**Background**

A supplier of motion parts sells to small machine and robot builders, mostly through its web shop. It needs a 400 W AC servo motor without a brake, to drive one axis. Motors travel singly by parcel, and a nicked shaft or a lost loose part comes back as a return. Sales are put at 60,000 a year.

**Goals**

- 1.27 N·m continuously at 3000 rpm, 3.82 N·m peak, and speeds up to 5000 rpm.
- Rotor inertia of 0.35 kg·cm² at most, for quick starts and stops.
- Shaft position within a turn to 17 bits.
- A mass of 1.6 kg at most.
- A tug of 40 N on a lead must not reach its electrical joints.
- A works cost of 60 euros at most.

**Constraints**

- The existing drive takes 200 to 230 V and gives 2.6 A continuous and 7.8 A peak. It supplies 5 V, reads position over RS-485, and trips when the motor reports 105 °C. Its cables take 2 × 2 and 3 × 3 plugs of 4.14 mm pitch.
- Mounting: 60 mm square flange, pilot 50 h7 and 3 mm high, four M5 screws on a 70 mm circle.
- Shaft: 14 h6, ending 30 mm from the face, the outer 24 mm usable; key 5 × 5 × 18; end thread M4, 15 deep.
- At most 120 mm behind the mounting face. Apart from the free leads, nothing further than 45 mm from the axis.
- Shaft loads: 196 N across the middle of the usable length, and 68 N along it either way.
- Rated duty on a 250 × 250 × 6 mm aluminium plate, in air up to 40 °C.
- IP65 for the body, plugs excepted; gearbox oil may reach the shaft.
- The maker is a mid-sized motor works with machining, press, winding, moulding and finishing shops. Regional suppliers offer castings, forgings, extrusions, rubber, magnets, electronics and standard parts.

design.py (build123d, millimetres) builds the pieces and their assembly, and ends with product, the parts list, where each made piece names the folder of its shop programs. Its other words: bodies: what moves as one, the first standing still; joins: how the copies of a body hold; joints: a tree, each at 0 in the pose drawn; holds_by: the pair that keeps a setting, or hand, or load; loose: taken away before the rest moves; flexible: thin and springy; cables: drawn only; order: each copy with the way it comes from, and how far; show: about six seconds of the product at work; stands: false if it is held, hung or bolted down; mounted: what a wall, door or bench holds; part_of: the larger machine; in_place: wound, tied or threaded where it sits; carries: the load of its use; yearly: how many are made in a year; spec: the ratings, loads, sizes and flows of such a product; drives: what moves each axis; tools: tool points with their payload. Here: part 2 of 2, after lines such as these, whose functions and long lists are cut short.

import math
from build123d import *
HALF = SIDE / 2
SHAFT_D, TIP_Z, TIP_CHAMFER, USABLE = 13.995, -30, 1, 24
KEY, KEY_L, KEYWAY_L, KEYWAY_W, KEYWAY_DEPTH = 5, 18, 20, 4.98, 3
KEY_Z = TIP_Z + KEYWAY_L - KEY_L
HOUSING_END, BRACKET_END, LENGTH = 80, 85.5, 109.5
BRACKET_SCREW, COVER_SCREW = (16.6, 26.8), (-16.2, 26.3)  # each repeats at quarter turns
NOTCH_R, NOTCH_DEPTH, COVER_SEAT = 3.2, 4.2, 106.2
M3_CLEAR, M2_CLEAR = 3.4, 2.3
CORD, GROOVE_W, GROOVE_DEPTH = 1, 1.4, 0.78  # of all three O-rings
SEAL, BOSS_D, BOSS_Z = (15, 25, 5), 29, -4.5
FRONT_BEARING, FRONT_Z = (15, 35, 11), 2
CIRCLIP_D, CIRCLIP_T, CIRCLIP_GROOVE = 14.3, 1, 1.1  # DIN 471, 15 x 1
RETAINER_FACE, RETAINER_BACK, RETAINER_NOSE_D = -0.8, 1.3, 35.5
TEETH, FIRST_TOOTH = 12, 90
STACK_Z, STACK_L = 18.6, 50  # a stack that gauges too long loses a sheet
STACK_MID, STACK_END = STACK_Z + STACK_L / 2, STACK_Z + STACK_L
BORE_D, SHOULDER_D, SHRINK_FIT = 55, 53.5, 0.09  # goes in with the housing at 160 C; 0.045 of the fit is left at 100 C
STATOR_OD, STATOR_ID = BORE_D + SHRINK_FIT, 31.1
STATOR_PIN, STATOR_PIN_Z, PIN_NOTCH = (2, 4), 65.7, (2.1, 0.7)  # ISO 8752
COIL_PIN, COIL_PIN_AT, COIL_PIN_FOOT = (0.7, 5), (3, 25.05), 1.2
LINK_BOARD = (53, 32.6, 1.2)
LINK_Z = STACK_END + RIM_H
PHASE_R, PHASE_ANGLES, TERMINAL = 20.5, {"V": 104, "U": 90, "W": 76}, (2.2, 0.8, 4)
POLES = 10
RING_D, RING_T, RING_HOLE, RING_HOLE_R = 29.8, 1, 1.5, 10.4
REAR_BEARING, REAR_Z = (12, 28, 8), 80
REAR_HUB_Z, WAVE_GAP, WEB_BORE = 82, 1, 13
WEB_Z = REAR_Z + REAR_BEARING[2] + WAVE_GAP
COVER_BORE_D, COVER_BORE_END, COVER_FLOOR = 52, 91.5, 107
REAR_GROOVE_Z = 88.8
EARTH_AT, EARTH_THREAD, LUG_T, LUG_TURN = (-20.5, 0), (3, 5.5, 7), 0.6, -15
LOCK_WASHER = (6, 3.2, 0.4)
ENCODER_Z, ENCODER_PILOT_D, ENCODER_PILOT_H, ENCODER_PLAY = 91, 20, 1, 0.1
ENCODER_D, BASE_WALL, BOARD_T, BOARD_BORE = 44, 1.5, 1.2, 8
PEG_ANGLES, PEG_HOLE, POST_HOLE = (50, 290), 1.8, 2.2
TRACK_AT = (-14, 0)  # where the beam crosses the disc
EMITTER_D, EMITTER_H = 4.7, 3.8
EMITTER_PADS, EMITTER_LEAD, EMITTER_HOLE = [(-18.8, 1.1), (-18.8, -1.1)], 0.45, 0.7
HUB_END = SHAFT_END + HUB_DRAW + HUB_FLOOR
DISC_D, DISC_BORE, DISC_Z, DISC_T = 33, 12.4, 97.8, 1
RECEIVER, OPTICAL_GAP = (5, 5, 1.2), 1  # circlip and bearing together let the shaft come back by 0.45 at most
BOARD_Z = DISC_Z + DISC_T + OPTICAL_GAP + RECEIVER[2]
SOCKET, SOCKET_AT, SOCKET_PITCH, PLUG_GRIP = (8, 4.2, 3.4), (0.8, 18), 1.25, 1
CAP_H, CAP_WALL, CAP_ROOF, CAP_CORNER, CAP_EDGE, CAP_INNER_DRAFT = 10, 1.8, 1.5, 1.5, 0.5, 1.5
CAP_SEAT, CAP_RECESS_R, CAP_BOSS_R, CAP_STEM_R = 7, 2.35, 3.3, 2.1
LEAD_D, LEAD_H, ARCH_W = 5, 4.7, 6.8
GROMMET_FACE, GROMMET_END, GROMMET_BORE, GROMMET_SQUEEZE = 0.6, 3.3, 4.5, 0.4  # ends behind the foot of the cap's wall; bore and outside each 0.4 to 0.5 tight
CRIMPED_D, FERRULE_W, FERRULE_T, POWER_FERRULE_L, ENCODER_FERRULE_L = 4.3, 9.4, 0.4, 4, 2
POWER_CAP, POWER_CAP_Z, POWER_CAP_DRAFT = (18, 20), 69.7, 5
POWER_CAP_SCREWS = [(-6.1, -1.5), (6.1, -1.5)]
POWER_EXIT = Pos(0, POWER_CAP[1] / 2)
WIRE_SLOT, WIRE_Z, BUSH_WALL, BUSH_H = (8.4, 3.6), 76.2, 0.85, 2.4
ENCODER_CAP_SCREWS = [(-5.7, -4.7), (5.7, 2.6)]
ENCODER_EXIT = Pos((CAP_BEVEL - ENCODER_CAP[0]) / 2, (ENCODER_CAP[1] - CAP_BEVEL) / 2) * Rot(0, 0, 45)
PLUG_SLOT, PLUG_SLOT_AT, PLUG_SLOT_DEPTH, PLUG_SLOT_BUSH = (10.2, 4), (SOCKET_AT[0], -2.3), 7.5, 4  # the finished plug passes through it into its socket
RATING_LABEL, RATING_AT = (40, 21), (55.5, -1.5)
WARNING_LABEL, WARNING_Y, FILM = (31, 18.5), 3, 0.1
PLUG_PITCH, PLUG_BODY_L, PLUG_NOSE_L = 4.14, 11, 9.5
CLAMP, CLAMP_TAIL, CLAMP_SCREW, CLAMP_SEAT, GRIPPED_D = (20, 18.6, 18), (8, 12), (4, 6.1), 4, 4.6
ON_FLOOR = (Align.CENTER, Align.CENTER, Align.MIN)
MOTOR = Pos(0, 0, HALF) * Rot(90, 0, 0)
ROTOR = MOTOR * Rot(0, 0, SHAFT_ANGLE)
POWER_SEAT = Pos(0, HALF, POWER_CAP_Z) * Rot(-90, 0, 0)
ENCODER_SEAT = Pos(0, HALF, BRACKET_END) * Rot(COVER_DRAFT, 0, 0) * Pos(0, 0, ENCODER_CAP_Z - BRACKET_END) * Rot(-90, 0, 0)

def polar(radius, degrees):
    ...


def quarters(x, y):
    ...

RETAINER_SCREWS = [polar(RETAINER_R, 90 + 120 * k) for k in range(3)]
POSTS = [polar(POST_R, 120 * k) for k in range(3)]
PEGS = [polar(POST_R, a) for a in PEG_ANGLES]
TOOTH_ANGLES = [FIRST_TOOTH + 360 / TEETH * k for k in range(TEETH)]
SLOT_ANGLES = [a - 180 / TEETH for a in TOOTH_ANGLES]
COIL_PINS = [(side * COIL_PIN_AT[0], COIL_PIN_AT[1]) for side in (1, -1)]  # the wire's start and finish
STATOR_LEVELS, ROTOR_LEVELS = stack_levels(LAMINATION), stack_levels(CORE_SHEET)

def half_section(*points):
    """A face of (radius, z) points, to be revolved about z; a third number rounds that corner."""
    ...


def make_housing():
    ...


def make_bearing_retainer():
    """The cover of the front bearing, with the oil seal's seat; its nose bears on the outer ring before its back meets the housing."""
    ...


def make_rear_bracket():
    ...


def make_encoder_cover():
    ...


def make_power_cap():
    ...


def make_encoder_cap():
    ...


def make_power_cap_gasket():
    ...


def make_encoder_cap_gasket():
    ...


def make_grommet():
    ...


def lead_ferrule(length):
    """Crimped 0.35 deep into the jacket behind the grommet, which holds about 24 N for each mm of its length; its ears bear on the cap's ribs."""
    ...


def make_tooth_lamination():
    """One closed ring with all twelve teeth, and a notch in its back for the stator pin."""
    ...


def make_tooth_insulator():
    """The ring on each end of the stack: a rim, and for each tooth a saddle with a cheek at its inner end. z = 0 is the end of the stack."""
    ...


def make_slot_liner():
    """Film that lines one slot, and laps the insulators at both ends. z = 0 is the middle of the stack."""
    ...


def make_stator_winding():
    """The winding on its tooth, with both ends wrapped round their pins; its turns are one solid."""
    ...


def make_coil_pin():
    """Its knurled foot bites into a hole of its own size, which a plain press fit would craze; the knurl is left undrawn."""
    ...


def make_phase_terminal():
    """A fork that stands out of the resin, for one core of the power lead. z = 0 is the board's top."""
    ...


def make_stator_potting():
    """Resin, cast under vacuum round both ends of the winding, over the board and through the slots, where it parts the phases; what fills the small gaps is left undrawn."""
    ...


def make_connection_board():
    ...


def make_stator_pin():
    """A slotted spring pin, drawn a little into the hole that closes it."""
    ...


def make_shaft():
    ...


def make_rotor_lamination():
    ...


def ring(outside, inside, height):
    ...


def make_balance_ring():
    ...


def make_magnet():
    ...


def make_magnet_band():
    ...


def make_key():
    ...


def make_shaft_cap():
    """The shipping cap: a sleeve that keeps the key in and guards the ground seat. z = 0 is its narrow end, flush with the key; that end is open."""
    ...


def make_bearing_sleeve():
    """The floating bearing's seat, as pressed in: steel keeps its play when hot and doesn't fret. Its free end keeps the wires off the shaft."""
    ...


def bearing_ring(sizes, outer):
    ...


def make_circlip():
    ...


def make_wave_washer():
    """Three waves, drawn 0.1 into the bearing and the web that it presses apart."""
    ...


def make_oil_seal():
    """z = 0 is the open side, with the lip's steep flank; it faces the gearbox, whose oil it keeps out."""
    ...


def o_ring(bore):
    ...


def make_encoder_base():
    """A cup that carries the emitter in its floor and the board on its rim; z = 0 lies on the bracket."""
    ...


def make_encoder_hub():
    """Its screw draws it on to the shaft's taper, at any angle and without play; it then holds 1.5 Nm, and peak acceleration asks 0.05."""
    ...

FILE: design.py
def make_code_disc():
    """Its bore leaves room to centre the lines, to 0.005 under a camera while the rotor turns, before it is bonded to the hub's flange."""
    with BuildPart() as disc:
        add(ring(DISC_D, DISC_BORE, DISC_T))
        chamfer(disc.edges().filter_by(GeomType.CIRCLE), 0.15)
    return disc.part


def make_encoder_board():
    with BuildPart() as board:
        with BuildSketch():
            Circle(ENCODER_D / 2)
            Circle(BOARD_BORE / 2, mode=Mode.SUBTRACT)
            with Locations(*POSTS):
                Circle(POST_HOLE / 2, mode=Mode.SUBTRACT)
            with Locations(*PEGS):
                Circle(PEG_HOLE / 2, mode=Mode.SUBTRACT)
            with Locations(*EMITTER_PADS):
                Circle(EMITTER_HOLE / 2, mode=Mode.SUBTRACT)
        extrude(amount=BOARD_T)
    return board.part


def make_emitter():
    with BuildPart() as can:
        Cylinder(EMITTER_D / 2, EMITTER_H, align=ON_FLOOR)
        fillet(can.faces().sort_by(Axis.Z)[-1].edges(), 1)
        for x, y in EMITTER_PADS:  # legs, bent up to the board
            with BuildLine() as leg:
                FilletPolyline((0, y, 0.5), (x - TRACK_AT[0], y, 0.5), (x - TRACK_AT[0], y, BOARD_Z + BOARD_T + 0.5 - ENCODER_Z - BASE_WALL), radius=1)
            with BuildSketch(Plane((0, y, 0.5), z_dir=(-1, 0, 0))):
                Circle(EMITTER_LEAD / 2)
            sweep(path=leg.line)
    return can.part


def block(size):
    with BuildPart() as plain:
        Box(*size, align=ON_FLOOR)
    return plain.part


def make_board_socket():
    """Its mouth faces +y."""
    width, length, height = SOCKET
    with BuildPart() as socket:
        add(block(SOCKET))
        with Locations((0, length / 2, height / 2)):
            Box(width - 1.2, length - 1.2, height - 1, align=(Align.CENTER, Align.MAX, Align.CENTER), mode=Mode.SUBTRACT)
    return socket.part


def make_board_plug():
    width, length, height = SOCKET
    with BuildPart() as plug:
        with Locations((0, length / 2, height / 2)):
            Box(width - 1.2 + 0.03, length - 1.2, height - 1, align=(Align.CENTER, Align.MAX, Align.CENTER))  # a friction lock
            Box(width, PLUG_GRIP, height - 0.2, align=(Align.CENTER, Align.MIN, Align.CENTER))
    return plug.part


# ---------------------------------------------------------------- plugs, lug and screws


def make_earth_lug():
    with BuildPart() as lug:
        with BuildSketch():
            Circle(2.9)
            Rectangle(3, 9, align=(Align.CENTER, Align.MIN))
            Circle(1.6, mode=Mode.SUBTRACT)
        extrude(amount=-LUG_T)
        with Locations(Pos(0, 7, -1.3) * Rot(90, 0, 0)):
            Cylinder(1.25, 4)
            Hole(0.7, 2)
    return lug.part


def plug_side(rows):
    return rows * PLUG_PITCH + 1.6


def lead_plug(rows):
    """A latching plug of rows x rows contacts along +x, from its wire face."""
    side = plug_side(rows)
    with BuildPart() as plug:
        Box(PLUG_BODY_L, side, side, align=(Align.MIN, Align.CENTER, Align.CENTER))
        Box(1, side + 1.8, side, align=(Align.MIN, Align.CENTER, Align.CENTER))
        with BuildSketch(Plane.YZ.offset(PLUG_BODY_L)):
            with GridLocations(PLUG_PITCH, PLUG_PITCH, rows, rows):
                RectangleRounded(3.6, 3.6, 0.6)
                Circle(1.1, mode=Mode.SUBTRACT)
        extrude(amount=PLUG_NOSE_L)
        with BuildSketch(Plane.XZ):  # latch
            with Locations((0, side / 2)):
                Polygon((8.5, 0), (10, 0), (10, 1.6), (15, 1.6), (15, 0.7), (17, 1.6), (17, 2.6), (3.5, 2.6), (3.5, 1.6), (8.5, 1.6), align=None)
        extrude(amount=1.7, both=True)
    return plug.part


def make_plug_clamp():
    """Half of the cable clamp behind the encoder plug; z = 0 is the split."""
    (length, width, height), (tail, thick), side = CLAMP, CLAMP_TAIL, plug_side(3)
    with BuildPart() as shell:
        with BuildSketch(Plane.XZ):
            Polygon((0, 0), (length, 0), (length, height / 2), (length - 6, height / 2), (tail, thick / 2), (0, thick / 2), align=None)
        extrude(amount=width / 2, both=True)
        with BuildSketch(Plane.XZ):
            Polygon((tail, 0), (length, 0), (length, side / 2), (length - 6, side / 2), (tail, thick / 2 - 2), align=None)
        extrude(amount=side / 2, both=True, mode=Mode.SUBTRACT)
        with Locations((length - 2, 0, 0)):  # groove for the plug's flange
            Box(1, side + 1.8, side, mode=Mode.SUBTRACT)
        with Locations(Rot(0, 90, 0)):
            Hole(GRIPPED_D / 2, tail)
        with Locations(CLAMP_SCREW, (CLAMP_SCREW[0], -CLAMP_SCREW[1])):
            Hole(M2_CLEAR / 2)
        with BuildSketch(Plane.XY.offset(CLAMP_SEAT)):  # a head on one side, a nut on the other
            with Locations(CLAMP_SCREW):
                Circle(2.2)
            with Locations((CLAMP_SCREW[0], -CLAMP_SCREW[1])):
                RegularPolygon(2.05, 6, major_radius=False)
        extrude(amount=thick, mode=Mode.SUBTRACT)
    return shell.part


def screw_shank(size, length):
    tip = 0.12 * size
    return half_section((0, 0), (size / 2, 0), (size / 2, tip - length), (size / 2 - tip, -length), (0, -length))


def socket_screw(length):
    """ISO 4762, M3."""
    with BuildPart() as screw:
        Cylinder(2.75, 3, align=ON_FLOOR)
        chamfer(screw.faces().sort_by(Axis.Z)[-1].edges(), 0.3)
        with BuildSketch(Plane.XY.offset(3)):
            RegularPolygon(1.25, 6, major_radius=False)
        extrude(amount=-1.65, mode=Mode.SUBTRACT)
        revolve(screw_shank(3, length), Axis.Z)
    return screw.part


def pan_screw(size, length):
    """ISO 7045, cross recess."""
    head, height = {2: (4, 1.6), 2.5: (5, 2.1), 3: (5.6, 2.4)}[size]
    with BuildPart() as screw:
        Cylinder(head / 2, height, align=ON_FLOOR)
        fillet(screw.faces().sort_by(Axis.Z)[-1].edges(), 0.55 * height)
        for turn in (0, 90):
            with BuildSketch(Plane.XZ.rotated((0, 0, turn))):
                Polygon((-0.26 * head, height), (-0.08 * head, 0.3 * height), (0.08 * head, 0.3 * height), (0.26 * head, height), align=None)
            extrude(amount=0.06 * head, both=True, mode=Mode.SUBTRACT)
        revolve(screw_shank(size, length), Axis.Z)
    return screw.part


def make_nut():
    """ISO 4032, M2."""
    with BuildPart() as nut:
        with BuildSketch():
            RegularPolygon(2, 6, major_radius=False)
            Circle(1, mode=Mode.SUBTRACT)
        extrude(amount=1.6)
    return nut.part


def film(size, corner):
    with BuildPart() as sheet:
        with BuildSketch():
            RectangleRounded(*size, corner)
        extrude(amount=FILM)
    return sheet.part


def make_rating_label():
    return film(RATING_LABEL, 1)


def make_warning_label():
    return film(WARNING_LABEL, 1.2)


# ---------------------------------------------------------------- places

TOOTH_PLACES = [MOTOR * Rot(0, 0, a - 90) for a in TOOTH_ANGLES]
POWER_PLACE, ENCODER_PLACE = MOTOR * POWER_SEAT, MOTOR * ENCODER_SEAT
POWER_PLUG = Pos(5, 43, plug_side(2) / 2) * Rot(0, 0, 229)
CLAMP_PLACE = Pos(23, 14.5, CLAMP[2] / 2) * Rot(0, 0, 180)
ENCODER_PLUG = CLAMP_PLACE * Pos(CLAMP[0] - 2.5, 0, 0)
CLAMP_SIDES = [CLAMP_PLACE, CLAMP_PLACE * Rot(180, 0, 0)]
OUTLETS = [POWER_PLACE * POWER_EXIT, ENCODER_PLACE * ENCODER_EXIT]
LUG_PLACE = MOTOR * Pos(*EARTH_AT, REAR_HUB_Z) * Rot(0, 0, LUG_TURN)
SOCKET_PLACE = MOTOR * Pos(*SOCKET_AT, BOARD_Z + BOARD_T)
TERMINAL_PLACES = {phase: MOTOR * Rot(0, 0, a - 90) * Pos(0, PHASE_R, LINK_Z + LINK_BOARD[2]) for phase, a in PHASE_ANGLES.items()}
FLIP = Rot(180, 0, 0)

if __name__ == "__main__":
    tooth, insulator, liner, coil, coil_pin = make_tooth_lamination(), make_tooth_insulator(), make_slot_liner(), make_stator_winding(), make_coil_pin()
    sheet, magnet, balance_ring = make_rotor_lamination(), make_magnet(), make_balance_ring()
    terminal, grommet, clamp, nut = make_phase_terminal(), make_grommet(), make_plug_clamp(), make_nut()
    bracket_screw, cover_screw = socket_screw(12), socket_screw(25)
    cap_screw, retainer_screw, encoder_screw, clamp_screw = pan_screw(2, 10), pan_screw(2.5, 8), pan_screw(2, 16), pan_screw(2, 10)
    assembly = Compound(children=[
        MOTOR * make_housing(),  # Housing-1
        MOTOR * make_rear_bracket(),  # Rear bracket-1
        MOTOR * make_encoder_cover(),  # Encoder cover-1
        *[MOTOR * Pos(x, y, BRACKET_END) * bracket_screw for x, y in quarters(*BRACKET_SCREW)],  # Bracket screw
        *[MOTOR * Pos(x, y, COVER_SEAT) * cover_screw for x, y in quarters(*COVER_SCREW)],  # Cover screw
        MOTOR * Pos(0, 0, RETAINER_BACK + GROOVE_DEPTH / 2) * o_ring(RETAINER_NOSE_D),  # Retainer O-ring-1
        MOTOR * Pos(0, 0, HOUSING_END - GROOVE_DEPTH / 2) * o_ring(BORE_D),  # Housing O-ring-1
        MOTOR * Pos(0, 0, REAR_GROOVE_Z) * o_ring(COVER_BORE_D - 2 * CORD),  # Cover O-ring-1
        MOTOR * Pos(0, 0, BOSS_Z) * make_oil_seal(),  # Oil seal-1
        MOTOR * Pos(0, 0, FRONT_Z) * bearing_ring(FRONT_BEARING, True),  # Front bearing outer ring-1
        ROTOR * Pos(0, 0, FRONT_Z) * bearing_ring(FRONT_BEARING, False),  # Front bearing inner ring-1
        MOTOR * make_bearing_retainer(),  # Bearing retainer-1
        *[MOTOR * Pos(x, y, RETAINER_FACE) * FLIP * retainer_screw for x, y in RETAINER_SCREWS],  # Retainer screw
        MOTOR * make_bearing_sleeve(),  # Bearing sleeve-1
        MOTOR * Pos(0, 0, REAR_Z) * bearing_ring(REAR_BEARING, True),  # Rear bearing outer ring-1
        ROTOR * Pos(0, 0, REAR_Z) * bearing_ring(REAR_BEARING, False),  # Rear bearing inner ring-1
        MOTOR * Pos(0, 0, WEB_Z - WAVE_GAP) * make_wave_washer(),  # Wave washer-1
        *[MOTOR * Pos(0, 0, z) * tooth for z in STATOR_LEVELS],  # Tooth lamination
        *[MOTOR * Pos(0, 0, STACK_MID) * Rot(0, turn, 0) * Pos(0, 0, STACK_L / 2) * insulator for turn in (0, 180)],  # Tooth insulator
        *[MOTOR * Rot(0, 0, a - 90) * Pos(0, 0, STACK_MID) * liner for a in SLOT_ANGLES],  # Slot liner
        *[place * Pos(x, y, STACK_END + COIL_PIN_FOOT) * coil_pin for place in TOOTH_PLACES for x, y in COIL_PINS],  # Coil pin
        *[place * Pos(0, 0, STACK_MID) * coil for place in TOOTH_PLACES],  # Stator winding
        MOTOR * make_stator_potting(),  # Stator potting-1
        MOTOR * Pos(0, 0, LINK_Z) * make_connection_board(),  # Connection board-1
        *[place * terminal for place in TERMINAL_PLACES.values()],  # Phase terminal
        MOTOR * Pos(0, STATOR_OD / 2 - PIN_NOTCH[1], STATOR_PIN_Z) * Rot(-90, 0, 0) * make_stator_pin(),  # Stator pin-1
        LUG_PLACE * make_earth_lug(),  # Earth lug-1
        LUG_PLACE * Pos(0, 0, -LUG_T) * FLIP * ring(*LOCK_WASHER),  # Lock washer-1
        LUG_PLACE * Pos(0, 0, -LUG_T - LOCK_WASHER[2]) * FLIP * pan_screw(3, 5),  # Earth screw-1
        ROTOR * make_shaft(),  # Shaft-1
        ROTOR * Pos(0, SHAFT_D / 2 - KEYWAY_DEPTH, KEY_Z) * make_key(),  # Key-1
        ROTOR * Pos(0, 0, FRONT_Z - CIRCLIP_T) * make_circlip(),  # Circlip-1
        *[ROTOR * Pos(0, 0, z) * balance_ring for z in (STACK_Z - RING_T, STACK_END)],  # Balance ring
        *[ROTOR * Pos(0, 0, z) * sheet for z in ROTOR_LEVELS],  # Rotor lamination
        *[ROTOR * Rot(0, 0, 360 / POLES * k) * Pos(0, 0, STACK_Z) * magnet for k in range(POLES)],  # Rotor magnet
        ROTOR * Pos(0, 0, STACK_Z) * make_magnet_band(),  # Magnet band-1
        ROTOR * Pos(0, 0, KEY_Z) * make_shaft_cap(),  # Shaft cap-1
        ROTOR * make_encoder_hub(),  # Encoder hub-1
        ROTOR * Pos(0, 0, DISC_Z) * make_code_disc(),  # Code disc-1
        ROTOR * Pos(0, 0, HUB_END) * pan_screw(3, 6),  # Hub screw-1
        MOTOR * Pos(0, 0, ENCODER_Z) * make_encoder_base(),  # Encoder base-1
        MOTOR * Pos(*TRACK_AT, ENCODER_Z + BASE_WALL) * make_emitter(),  # Emitter-1
        MOTOR * Pos(0, 0, BOARD_Z) * make_encoder_board(),  # Encoder board-1
        MOTOR * Pos(*TRACK_AT, BOARD_Z - RECEIVER[2]) * block(RECEIVER),  # Receiver-1
        SOCKET_PLACE * make_board_socket(),  # Board socket-1
        SOCKET_PLACE * make_board_plug(),  # Board plug-1
        *[MOTOR * Pos(x, y, BOARD_Z + BOARD_T) * encoder_screw for x, y in POSTS],  # Encoder screw
        POWER_PLACE * make_power_cap(),  # Power cap-1
        POWER_PLACE * make_power_cap_gasket(),  # Power cap gasket-1
        ENCODER_PLACE * make_encoder_cap(),  # Encoder cap-1
        ENCODER_PLACE * make_encoder_cap_gasket(),  # Encoder cap gasket-1
        *[place * grommet for place in OUTLETS],  # Grommet
        OUTLETS[0] * lead_ferrule(POWER_FERRULE_L),  # Lead ferrule-1
        OUTLETS[1] * lead_ferrule(ENCODER_FERRULE_L),  # Encoder ferrule-1
        *[POWER_PLACE * Pos(x, y, CAP_SEAT) * cap_screw for x, y in POWER_CAP_SCREWS],  # Cap screw
        *[ENCODER_PLACE * Pos(x, y, CAP_SEAT) * cap_screw for x, y in ENCODER_CAP_SCREWS],  # Cap screw
        MOTOR * Pos(-HALF, RATING_AT[1], RATING_AT[0]) * Rot(0, -90, 0) * make_rating_label(),  # Rating label-1
        MOTOR * Pos(0, WARNING_Y, LENGTH) * make_warning_label(),  # Warning label-1
        POWER_PLUG * lead_plug(2),  # Power plug-1
        ENCODER_PLUG * lead_plug(3),  # Encoder plug-1
        *[side * clamp for side in CLAMP_SIDES],  # Plug clamp
        *[side * Pos(*CLAMP_SCREW, CLAMP_SEAT) * clamp_screw for side in CLAMP_SIDES],  # Clamp screw
        *[side * Pos(*CLAMP_SCREW, -CLAMP_SEAT) * FLIP * nut for side in CLAMP_SIDES],  # Clamp nut
    ])


# ---------------------------------------------------------------- cables


def spot(place, *point):
    return (place * Pos(*point)).position


def way(place, *direction):
    return spot(place, *direction) - place.position


def cable(d, finish, *stations):
    """A cable on the frame. A station is a point, or a [point, heading]; the first and the last have a heading."""
    points = [Vector(s[0] if isinstance(s, list) else s) for s in stations]
    ways = [Vector(s[1]) if isinstance(s, list) else (points[k] - points[k - 1]).normalized() + (points[k + 1] - points[k]).normalized() for k, s in enumerate(stations)]
    return {"d": d, "finish": finish, "through": [["frame", [round(v, 2) for v in p], [round(v, 3) for v in w.normalized()]] for p, w in zip(points, ways)]}


DOWN = way(MOTOR, 0, -1, 0)


def in_outlet(outlet, jacket_end):
    return [[spot(outlet, 0, y, LEAD_H), way(outlet, 0, 1, 0)] for y in (jacket_end, -CAP_WALL)]


def power_lead():
    """4 x 0.5 mm2, ETFE cores for 150 C in a cross-linked jacket for 125 C: from the plug through the cap to the three terminals and the earth lug."""
    outlet, back, along = OUTLETS[0], way(POWER_PLACE, 0, -1, 0), way(POWER_PLUG, 1, 0, 0)
    loop = [(-1.7, -48.5, 69.2), (-3.3, -34.5, 76.2), (-4.4, -24, 82.2), (-5.6, -13.5, 87), (-5.4, -3.5, 90.6), (-1.5, 7, 92.4), (4.7, 17, 92), (14, 24, 87.5),
            (22.3, 25, 79.6), (27.2, 22, 69.2), (31.3, 17, 58.5), (33.6, 12, 49.6), (36, 4, 36), (40, 4, 19), (47, 16, 7), (52, 34, 3), (46, 53, 3), (28, 59, 4)]
    jacket_end, wire_y = -GROMMET_END - POWER_FERRULE_L, POWER_CAP_Z - WIRE_Z - 0.3
    runs = [cable(LEAD_D, "black rubber", *in_outlet(outlet, jacket_end), *loop, [spot(POWER_PLUG, -10, 0, 0), along])]
    cores = {"earth": ("green plastic", -1, -1), "V": ("white plastic", -1, 1), "U": ("red plastic", 1, 1), "W": ("black plastic", 1, -1)}
    for k, (name, (colour, across, up)) in enumerate(cores.items()):
        x, aside = 1.35 * (k - 1.5), way(outlet, 0.7 * across, 0, 0.7 * up)
        # each core runs unbroken from its pin in the plug, through the jacket, to its end
        inside = [[spot(POWER_PLUG, 0, PLUG_PITCH / 2 * across, PLUG_PITCH / 2 * up), -along], [spot(POWER_PLUG, -10, 0.7 * across, 0.7 * up), -along],
                  *(Vector(point) + aside for point in reversed(loop)), *([point + aside, back] for point, _ in reversed(in_outlet(outlet, jacket_end))),
                  [spot(POWER_PLACE, x, wire_y + 4.5, LEAD_H), back], *([spot(POWER_PLACE, x, wire_y, z), DOWN] for z in (0.2, -2.5))]
        if name == "earth":  # the short way, between spigot and bearing sleeve; the lug is screwed on while the bracket is held off and turned toward the slot
            end = [spot(MOTOR, *polar(23.8, 104), 77.2), spot(MOTOR, *polar(22.5, 124), 79.2), [spot(LUG_PLACE, 0, 9, -1.3), way(LUG_PLACE, 0, -1, 0)]]
        else:
            end = [[spot(TERMINAL_PLACES[name], 0, TERMINAL[1] / 2, TERMINAL[2] - 1.4), way(TERMINAL_PLACES[name], 0, -1, 0)]]
        runs.append(cable(1.3, colour, *inside, *end))
    return runs


def encoder_lead():
    """Two pairs and a shield in a cross-linked jacket for 125 C: from the plug through the cap, and straight down into the board's socket."""
    outlet, along = OUTLETS[1], way(CLAMP_PLACE, 1, 0, 0)
    loop = [(-12.8, -89.5, 65.5), (-17.7, -80, 67.3), (-20.5, -63.6, 69.1), (-22.1, -49, 70.5), (-23.5, -33.6, 72.8), (-22.8, -20, 74), (-19, -8.5, 72),
            (-9.4, 2, 63.5), (2.5, 9, 51), (11.5, 18.5, 40), (15, 31, 29.5), (19.5, 48, 18.5), (35, 51.5, 9), (46.5, 38, 5), (42, 20.5, 7.5)]
    jacket_end = -GROMMET_END - ENCODER_FERRULE_L
    runs = [cable(LEAD_D, "black rubber", *in_outlet(outlet, jacket_end), *loop, *([spot(CLAMP_PLACE, x, 0, 0), along] for x in (0, CLAMP_TAIL[0])))]
    pins = [(-1, 1), (-1, -1), (0, -1), (1, -1), (1, 1)]
    for k, colour in enumerate(("red plastic", "black plastic", "grey plastic", "blue plastic", "white plastic")):
        x = SOCKET_PITCH * (k - 2)
        runs.append(cable(0.7, colour, [spot(outlet, 0.5 * (k - 2), jacket_end, LEAD_H + 0.6 * (k % 2)), way(outlet, 0, -1, 0)],
                          [spot(ENCODER_PLACE, PLUG_SLOT_AT[0] + x, PLUG_SLOT_AT[1], 0), DOWN], [spot(SOCKET_PLACE, x, SOCKET[1] / 2 + PLUG_GRIP, SOCKET[2] / 2), DOWN]))
        across, up = pins[k]
        runs.append(cable(0.7, colour, [spot(CLAMP_PLACE, CLAMP_TAIL[0], 0.8 * across, 0.8 * up), along], [spot(ENCODER_PLUG, 0, PLUG_PITCH * across, PLUG_PITCH * up), along]))
    return runs


# ---------------------------------------------------------------- product

FRONT, REAR, UP = [0, 1, 0], [0, -1, 0], [0, 0, 1]


def copies(name, count, first=1):
    return [f"{name}-{k}" for k in range(first, first + count)]


def put(names, side, travel):
    return {"put": [names] if isinstance(names, str) else names, "from": list(side), "travel": travel}


def bonded(stack):
    """The coated sheets are sprayed with epoxy, stacked on pins and cured under pressure at 190 C; no interlock or weld shorts one to the next."""
    return [[a, b, "glue"] for a, b in zip(stack, stack[1:])]


def stacked(stack):
    return [put(name, REAR, 2) for name in stack]


def coil_joins(k):
    """The potting resin bonds each coil to the insulators and to the liner beside it."""
    pinned = (("Tooth insulator-1", "press"), (COILS[k], "solder"), ("Connection board-1", "solder"))
    return [*([name, COILS[k], "glue"] for name in (*copies("Tooth insulator", 2), LINERS[k], "Stator potting-1")),
            *([pin, other, how] for pin in copies("Coil pin", 2, 2 * k + 1) for other, how in pinned)]


STATOR_SHEETS, ROTOR_SHEETS = copies("Tooth lamination", len(STATOR_LEVELS)), copies("Rotor lamination", len(ROTOR_LEVELS))
COILS, LINERS = copies("Stator winding", TEETH), copies("Slot liner", TEETH)
MAGNETS, TERMINALS = copies("Rotor magnet", POLES), copies("Phase terminal", 3)
THREAD_LOCKED = [(["Hub screw-1"], "Shaft-1"), (copies("Retainer screw", 3) + copies("Bracket screw", 4) + copies("Cap screw", 2), "Housing-1"),
                 (copies("Cover screw", 4) + copies("Encoder screw", 3), "Rear bracket-1"), (copies("Cap screw", 2, 3), "Encoder cover-1")]
BLACK = "#242426 paint"

product = {
    "name": "400 W AC servo motor, 60 mm flange",
    "yearly": 60000,
    "pieces": {
        "Housing": {"folder": "housing", "material": "aluminium A380", "finish": BLACK},
        "Rear bracket": {"folder": "rear_bracket", "material": "aluminium A380", "finish": BLACK},
        "Encoder cover": {"folder": "encoder_cover", "material": "aluminium A380", "finish": BLACK},
        "Power cap": {"folder": "power_cap", "material": "PA6-GF30 V0", "finish": "#2c2d30 plastic"},
        "Encoder cap": {"folder": "encoder_cap", "material": "PA6-GF30 V0", "finish": "#2c2d30 plastic"},
        "Power cap gasket": {"folder": "power_cap_gasket", "material": "rubber NBR", "finish": "black rubber"},
        "Encoder cap gasket": {"folder": "encoder_cap_gasket", "material": "rubber NBR", "finish": "black rubber"},
        "Grommet": {"folder": "grommet", "material": "rubber NBR", "finish": "black rubber"},

        # Both cores are of non-oriented electrical steel to EN 10106, which comes with a C-5 insulating coat on both faces
        "Tooth lamination": {"folder": "tooth_lamination", "material": "electrical steel M270-35A", "finish": "steel"},
        "Rotor lamination": {"folder": "rotor_lamination", "material": "electrical steel M400-50A", "finish": "steel"},
        "Tooth insulator": {"folder": "tooth_insulator", "material": "PBT-GF30 V0", "finish": "#e6dfc8 plastic"},
        "Slot liner": {"folder": "slot_liner", "material": "PET", "finish": "white plastic", "flexible": True},
        "Connection board": {"folder": "connection_board", "material": "FR4", "finish": "green plastic"},
        "Shaft": {"folder": "shaft", "material": "steel C45", "finish": "steel"},
        "Balance ring": {"folder": "balance_ring", "material": "aluminium 5052-H32", "finish": "aluminium"},
        "Bearing retainer": {"folder": "bearing_retainer", "material": "aluminium A380", "finish": BLACK},
        "Bearing sleeve": {"folder": "bearing_sleeve", "material": "steel C45", "finish": "steel"},
        "Encoder base": {"folder": "encoder_base", "material": "PPS-GF40", "finish": "black plastic"},
        "Encoder hub": {"folder": "encoder_hub", "material": "stainless steel 303", "finish": "stainless steel"},
        "Encoder board": {"folder": "encoder_board", "material": "FR4", "finish": "green plastic"},
        "Shaft cap": {"folder": "shaft_cap", "material": "LDPE", "finish": "#1e9be0 plastic", "flexible": True},
        "Rating label": {"folder": "rating_label", "material": "PET", "finish": "#c8c8cc plastic"},
        "Warning label": {"folder": "warning_label", "material": "PET", "finish": "#dcdcdc plastic"},
        "Stator winding": {"bought": "enamelled copper wire 0.53 mm, grade 2, class 155, 5.45 m wound to 44 turns", "material": "copper", "finish": "copper", "grams": 11.1},
        "Stator potting": {"bought": "filled epoxy potting resin, class 155", "material": "epoxy resin", "finish": "#a8702a plastic", "grams": 25.4},  # 12.7 cm3 as drawn and 3.2 in the gaps, at 1.6
        "Rotor magnet": {"bought": "NdFeB N48SH arc magnet R14.9 x R12.3 x 50", "material": "NdFeB", "finish": "nickel", "grams": 7.45},
        "Magnet band": {"bought": "glass-fibre banding tape 0.18 mm, epoxy prepreg", "material": "glass fibre", "finish": "#c9b97c plastic", "grams": 1.5},
        "Coil pin": {"bought": "tinned bobbin pin 0.7 x 5 with knurled foot", "material": "phosphor bronze", "finish": "tin", "grams": 0.017},
        "Phase terminal": {"bought": "forked solder terminal for a 1.2 hole, 10 A", "material": "brass", "finish": "tin", "grams": 0.055},
        "Stator pin": {"bought": "slotted spring pin ISO 8752 2 x 4", "material": "spring steel", "finish": "blackened steel", "grams": 0.06},
        # Both bearings are ordered with C3 clearance, for their k5 seats and the warm rotor.
        # They are sealed and greased for life; their seals are left undrawn
        "Front bearing outer ring": {"bought": "BEARING 6202"},
        "Front bearing inner ring": {"bought": "BEARING 6202"},
        "Rear bearing outer ring": {"bought": "BEARING 6001"},
        "Rear bearing inner ring": {"bought": "BEARING 6001"},
        "Circlip": {"bought": "circlip DIN 471 15 x 1", "material": "spring steel", "finish": "blackened steel", "grams": 0.7, "flexible": True},
        "Wave washer": {"bought": "wave spring washer 21 x 27 x 0.4, free height 1.85, 100 N", "material": "spring steel", "finish": "blackened steel", "grams": 0.7,
                        "flexible": True},
        "Oil seal": {"bought": "rotary shaft seal 15 x 25 x 5 NBR", "material": "rubber NBR", "finish": "black rubber", "grams": 2.5},
        "Retainer O-ring": {"bought": "ORING 35.5x1"},
        "Housing O-ring": {"bought": "ORING 55x1"},
        "Cover O-ring": {"bought": "ORING 50x1"},
        "Key": {"bought": "parallel key 5 x 5 x 18, one end round", "material": "steel C45", "finish": "steel", "grams": 3.4},
        "Code disc": {"bought": "chrome-on-glass code disc 33 x 12.4 x 1, 512 lines, index and ten-pole U, V, W tracks", "material": "glass", "finish": "clear", "grams": 1.8},
        "Emitter": {"bought": "collimated infrared LED 850 nm 20 mA, 4.7 mm can, 125 C", "material": "steel", "finish": "nickel", "grams": 0.3},
        "Receiver": {"bought": "phased photodiode array with amplifiers 3.3 V, 125 C, 5 x 5, with sine, cosine, mid-level, index and U, V, W outputs", "material": "epoxy",
                     "finish": "black plastic", "grams": 0.1},
        "Board socket": {"bought": "Molex PicoBlade socket 53261-0571, 105 C", "material": "PA46", "finish": "white plastic", "grams": 0.15},
        "Board plug": {"bought": "Molex PicoBlade plug 51021-0500, 105 C", "material": "PA66", "finish": "white plastic", "grams": 0.1},
        "Earth lug": {"bought": "crimp ring terminal M3, 0.5 mm2, sleeved", "material": "copper", "finish": "tin", "grams": 0.28},
        "Lock washer": {"bought": "serrated lock washer DIN 6798 A 3.2", "material": "spring steel", "finish": "zinc steel", "grams": 0.06},
        "Lead ferrule": {"bought": "crimp ferrule for 5 mm cable, 4 long", "material": "brass", "finish": "tin", "grams": 0.3},
        "Encoder ferrule": {"bought": "crimp ferrule for 5 mm cable, 2 long", "material": "brass", "finish": "tin", "grams": 0.15},
        "Power plug": {"bought": "Mini-Universal MATE-N-LOK plug 2 x 2, 600 V 9 A", "material": "PA6", "finish": "black plastic", "grams": 2.5},
        "Encoder plug": {"bought": "Mini-Universal MATE-N-LOK plug 3 x 3", "material": "PA6", "finish": "black plastic", "grams": 4},
        "Plug clamp": {"bought": "strain relief half shell for the 3 x 3 plug", "material": "PA6", "finish": "black plastic", "grams": 1.8},
        "Bracket screw": {"bought": "ISO4762 M3x12", "finish": "blackened steel"},
        "Cover screw": {"bought": "ISO4762 M3x25", "finish": "blackened steel"},
        "Cap screw": {"bought": "ISO7045 M2x10", "finish": "blackened steel"},
        "Retainer screw": {"bought": "ISO7045 M2.5x8", "finish": "blackened steel"},
        "Encoder screw": {"bought": "ISO7045 M2x16"},
        "Hub screw": {"bought": "ISO7045 M3x6"},
        "Earth screw": {"bought": "ISO7045 M3x5"},
        "Clamp screw": {"bought": "ISO7045 M2x10"},
        "Clamp nut": {"bought": "ISO4032 M2"},
    },
    "bodies": {
        "frame": ["Housing-1"],
        "rotor": ["Shaft-1", "Key-1", "Circlip-1", "Front bearing inner ring-1", "Rear bearing inner ring-1", *copies("Balance ring", 2), *ROTOR_SHEETS, *MAGNETS,
                  "Magnet band-1", "Encoder hub-1", "Code disc-1", "Hub screw-1"],
        "shipping cap": ["Shaft cap-1"],
    },
    "joins": [
        *bonded(STATOR_SHEETS),
        *([name, "Housing-1", "press"] for name in STATOR_SHEETS),
        *([name, "Stator potting-1", "glue"] for name in (STATOR_SHEETS[0], STATOR_SHEETS[-1], *copies("Tooth insulator", 2))),
        *(join for k in range(TEETH) for join in coil_joins(k)),
        *([name, "Connection board-1", "solder"] for name in TERMINALS),
        ["Stator pin-1", "Housing-1", "press"],
        *bonded(ROTOR_SHEETS),
        *([name, "Shaft-1", "press"] for name in (*ROTOR_SHEETS, *copies("Balance ring", 2), "Front bearing inner ring-1", "Rear bearing inner ring-1", "Key-1")),
        # Each magnet is also bonded to all sheets of the core, between its ribs
        *([name, other, "glue"] for name in MAGNETS for other in ("Magnet band-1", *copies("Balance ring", 2))),
        ["Circlip-1", "Shaft-1", "snap"],
        ["Oil seal-1", "Bearing retainer-1", "press"],
        ["Bearing sleeve-1", "Rear bracket-1", "press"],
        ["Code disc-1", "Encoder hub-1", "glue"],
        *([name, into, "glue"] for names, into in THREAD_LOCKED for name in names),
        ["Emitter-1", "Encoder base-1", "glue"],
        ["Emitter-1", "Encoder board-1", "solder"],
        ["Receiver-1", "Encoder board-1", "solder"],
        ["Board socket-1", "Encoder board-1", "solder"],
        ["Board plug-1", "Board socket-1", "press"],
        ["Rating label-1", "Housing-1", "glue"],
        ["Warning label-1", "Encoder cover-1", "glue"],
    ],
    "joints": [
        {"name": "shaft", "type": "hinge", "on": "frame", "moves": "rotor", "at": [0, 0, HALF], "axis": FRONT},
        {"name": "shipping cap", "type": "slide", "on": "rotor", "moves": "shipping cap", "at": [0, -TIP_Z, HALF], "axis": FRONT, "range": [0, 35], "loose": True,
         "holds_by": ["Shaft cap-1", "Shaft-1"]},
    ],
    "drives": [{"joint": "shaft", "by": ["Stator winding-1", "Rotor magnet-1"], "rated": 1.27, "peak": 3.82, "speed": 5000 * 6, "brake": False}],
    "tools": [{"on": "Shaft-1", "at": [0, -TIP_Z - USABLE / 2, HALF], "payload_kg": 20}],
    # Rails, all from the separate 400 W drive, which also holds the fuses, the overload trip, the contactor and the stop circuit:
    #   U, V, W  220 V three-phase PWM, 2.6 A rated, 7.8 A peak: power plug 1, 2, 3, power lead, phase terminals, connection board, coil pins, four coils a phase in star
    #   earth    power plug 4, power lead, earth lug on the rear bracket
    #   +5 V     0.1 A: encoder plug, encoder lead, board plug; feeds the emitter and the board's 3.3 V regulator for receiver and logic
    #   data     RS-485 pair from the encoder board's line driver back to the drive, with the shield beside it
    # There is no brake or fan. The encoder's controller reports its own temperature, and the drive trips at 105 C.
    "cables": [*power_lead(), *encoder_lead()],
    # Both leads come finished, with grommet, ferrule and gasket on them; the steps show the pieces only
    "order": [
        put("Housing-1", UP, 10),
        {"group": "stator", "steps": [*stacked(STATOR_SHEETS), put(LINERS, REAR, 54), put("Tooth insulator-1", REAR, 4), put("Tooth insulator-2", FRONT, 4),
                                      put(copies("Coil pin", 2 * TEETH), REAR, 5), {"put": COILS, "in_place": "wound"},
                                      {"group": "connection board", "steps": [put("Connection board-1", UP, 10), *(put(name, REAR, 4) for name in TERMINALS)]},
                                      put("@connection board", REAR, 10), {"put": ["Stator potting-1"], "in_place": "poured"}]},
        put("@stator", REAR, 69),
        put("Stator pin-1", UP, 6),
        {"group": "rotor", "steps": [put("Shaft-1", UP, 10), put("Balance ring-1", REAR, 84), {"group": "core", "steps": stacked(ROTOR_SHEETS)}, put("@core", REAR, 84),
                                     put(MAGNETS, REAR, 84), put("Balance ring-2", REAR, 35), {"put": ["Magnet band-1"], "in_place": "wound"},
                                     put(["Rear bearing inner ring-1", "Rear bearing outer ring-1"], REAR, 25),
                                     put(["Front bearing inner ring-1", "Front bearing outer ring-1"], FRONT, 48), put("Circlip-1", FRONT, 35)]},
        put("@rotor", FRONT, 104),
        put("Retainer O-ring-1", FRONT, 35),
        {"group": "retainer", "steps": [put("Bearing retainer-1", UP, 10), put("Oil seal-1", FRONT, 8)]},
        put("@retainer", FRONT, 35),
        # These are tightened to 0.2 N m only, with thread lock: the retainer springs across a gap to nip the bearing
        put(copies("Retainer screw", 3), FRONT, 12),
        # The power lead goes in now: its cores are soldered into the forks while the rear end is open
        put("Power cap gasket-1", UP, 5),
        put("Grommet-1", UP, 5),
        put("Lead ferrule-1", UP, 8),
        {"group": "bracket", "steps": [put("Rear bracket-1", UP, 10), put("Bearing sleeve-1", FRONT, 15), put("Housing O-ring-1", FRONT, 6), put("Cover O-ring-1", REAR, 6),
                                       put("Wave washer-1", FRONT, 15), put("Earth lug-1", FRONT, 8), put("Lock washer-1", FRONT, 8), put("Earth screw-1", FRONT, 10)]},
        put("@bracket", REAR, 25),
        put(copies("Bracket screw", 4), REAR, 20),
        put("Power cap-1", UP, 12),
        put(copies("Cap screw", 2), UP, 15),
        put("Encoder base-1", REAR, 12),
        put("Emitter-1", REAR, 12),
        put("Encoder hub-1", REAR, 12),
        put("Hub screw-1", REAR, 12),
        put("Code disc-1", REAR, 8),
        {"group": "encoder board", "steps": [put("Encoder board-1", UP, 10), put("Board socket-1", REAR, 5), put("Receiver-1", FRONT, 5)]},
        put("@encoder board", REAR, 8),
        put(copies("Encoder screw", 3), REAR, 20),
        put("Encoder cover-1", REAR, 25),
        put(copies("Cover screw", 4), REAR, 30),
        # Nothing is turned to zero: on test, the finished motor's back voltage gives the magnets' angle to the disc, and this and the
        # remaining once-a-turn error are written into the encoder's memory through its lead
        put("Board plug-1", UP, 14),
        put("Encoder cap gasket-1", way(ENCODER_PLACE, 0, 0, 1), 5),
        put("Grommet-2", way(ENCODER_PLACE, 0, 0, 1), 5),
        put("Encoder ferrule-1", way(ENCODER_PLACE, 0, 0, 1), 8),
        put("Encoder cap-1", way(ENCODER_PLACE, 0, 0, 1), 12),
        put(copies("Cap screw", 2, 3), way(ENCODER_PLACE, 0, 0, 1), 15),
        put("Key-1", way(ROTOR, 0, 1, 0), 8),
        put("Shaft cap-1", FRONT, 28),
        put("Rating label-1", [-1, 0, 0], 5),
        put("Warning label-1", REAR, 5),
        {"group": "encoder plug", "steps": [put("Plug clamp-2", UP, 10), put("Encoder plug-1", UP, 12), put("Plug clamp-1", UP, 12), put("Clamp screw-1", UP, 14),
                                            put("Clamp screw-2", [0, 0, -1], 14), put("Clamp nut-1", [0, 0, -1], 6), put("Clamp nut-2", UP, 6)]},
        put("@encoder plug", FRONT, 5),
        put("Power plug-1", FRONT, 15),
    ],
    "show": [
        {"move": {"shipping cap": 35}, "seconds": 1},
        {"move": {"shaft": 90}, "seconds": 0.6},
        {"move": {"shaft": -180}, "seconds": 0.9},
        {"move": {"shaft": 1440}, "seconds": 2.5, "steady": True},
        {"move": {"shipping cap": 0}, "seconds": 1},
    ],
    "carries": [{"on": ["Shaft-1"], "newtons": 196}],
    "stands": False,
    "mounted": ["Housing-1"],
    "part_of": "robot or machine axis",
    "spec": {
        "grams": 1600,
        "volts": 220,
        "watts": 400,
        "ip": 65,  # the body; the plugs are not sealed
        "mates": [["Housing-1", "PCD 70"], ["Shaft-1", "M4"]],
        "loads": [{"on": "Shaft-1", "newtons": 196, "way": [0, 0, -1], "at": [0, -TIP_Z - USABLE / 2, HALF]},
                  {"on": "Shaft-1", "newtons": 68, "way": REAR, "at": [0, -TIP_Z, HALF]}, {"joint": "shaft", "newton_metres": 3.82}],
    },
}
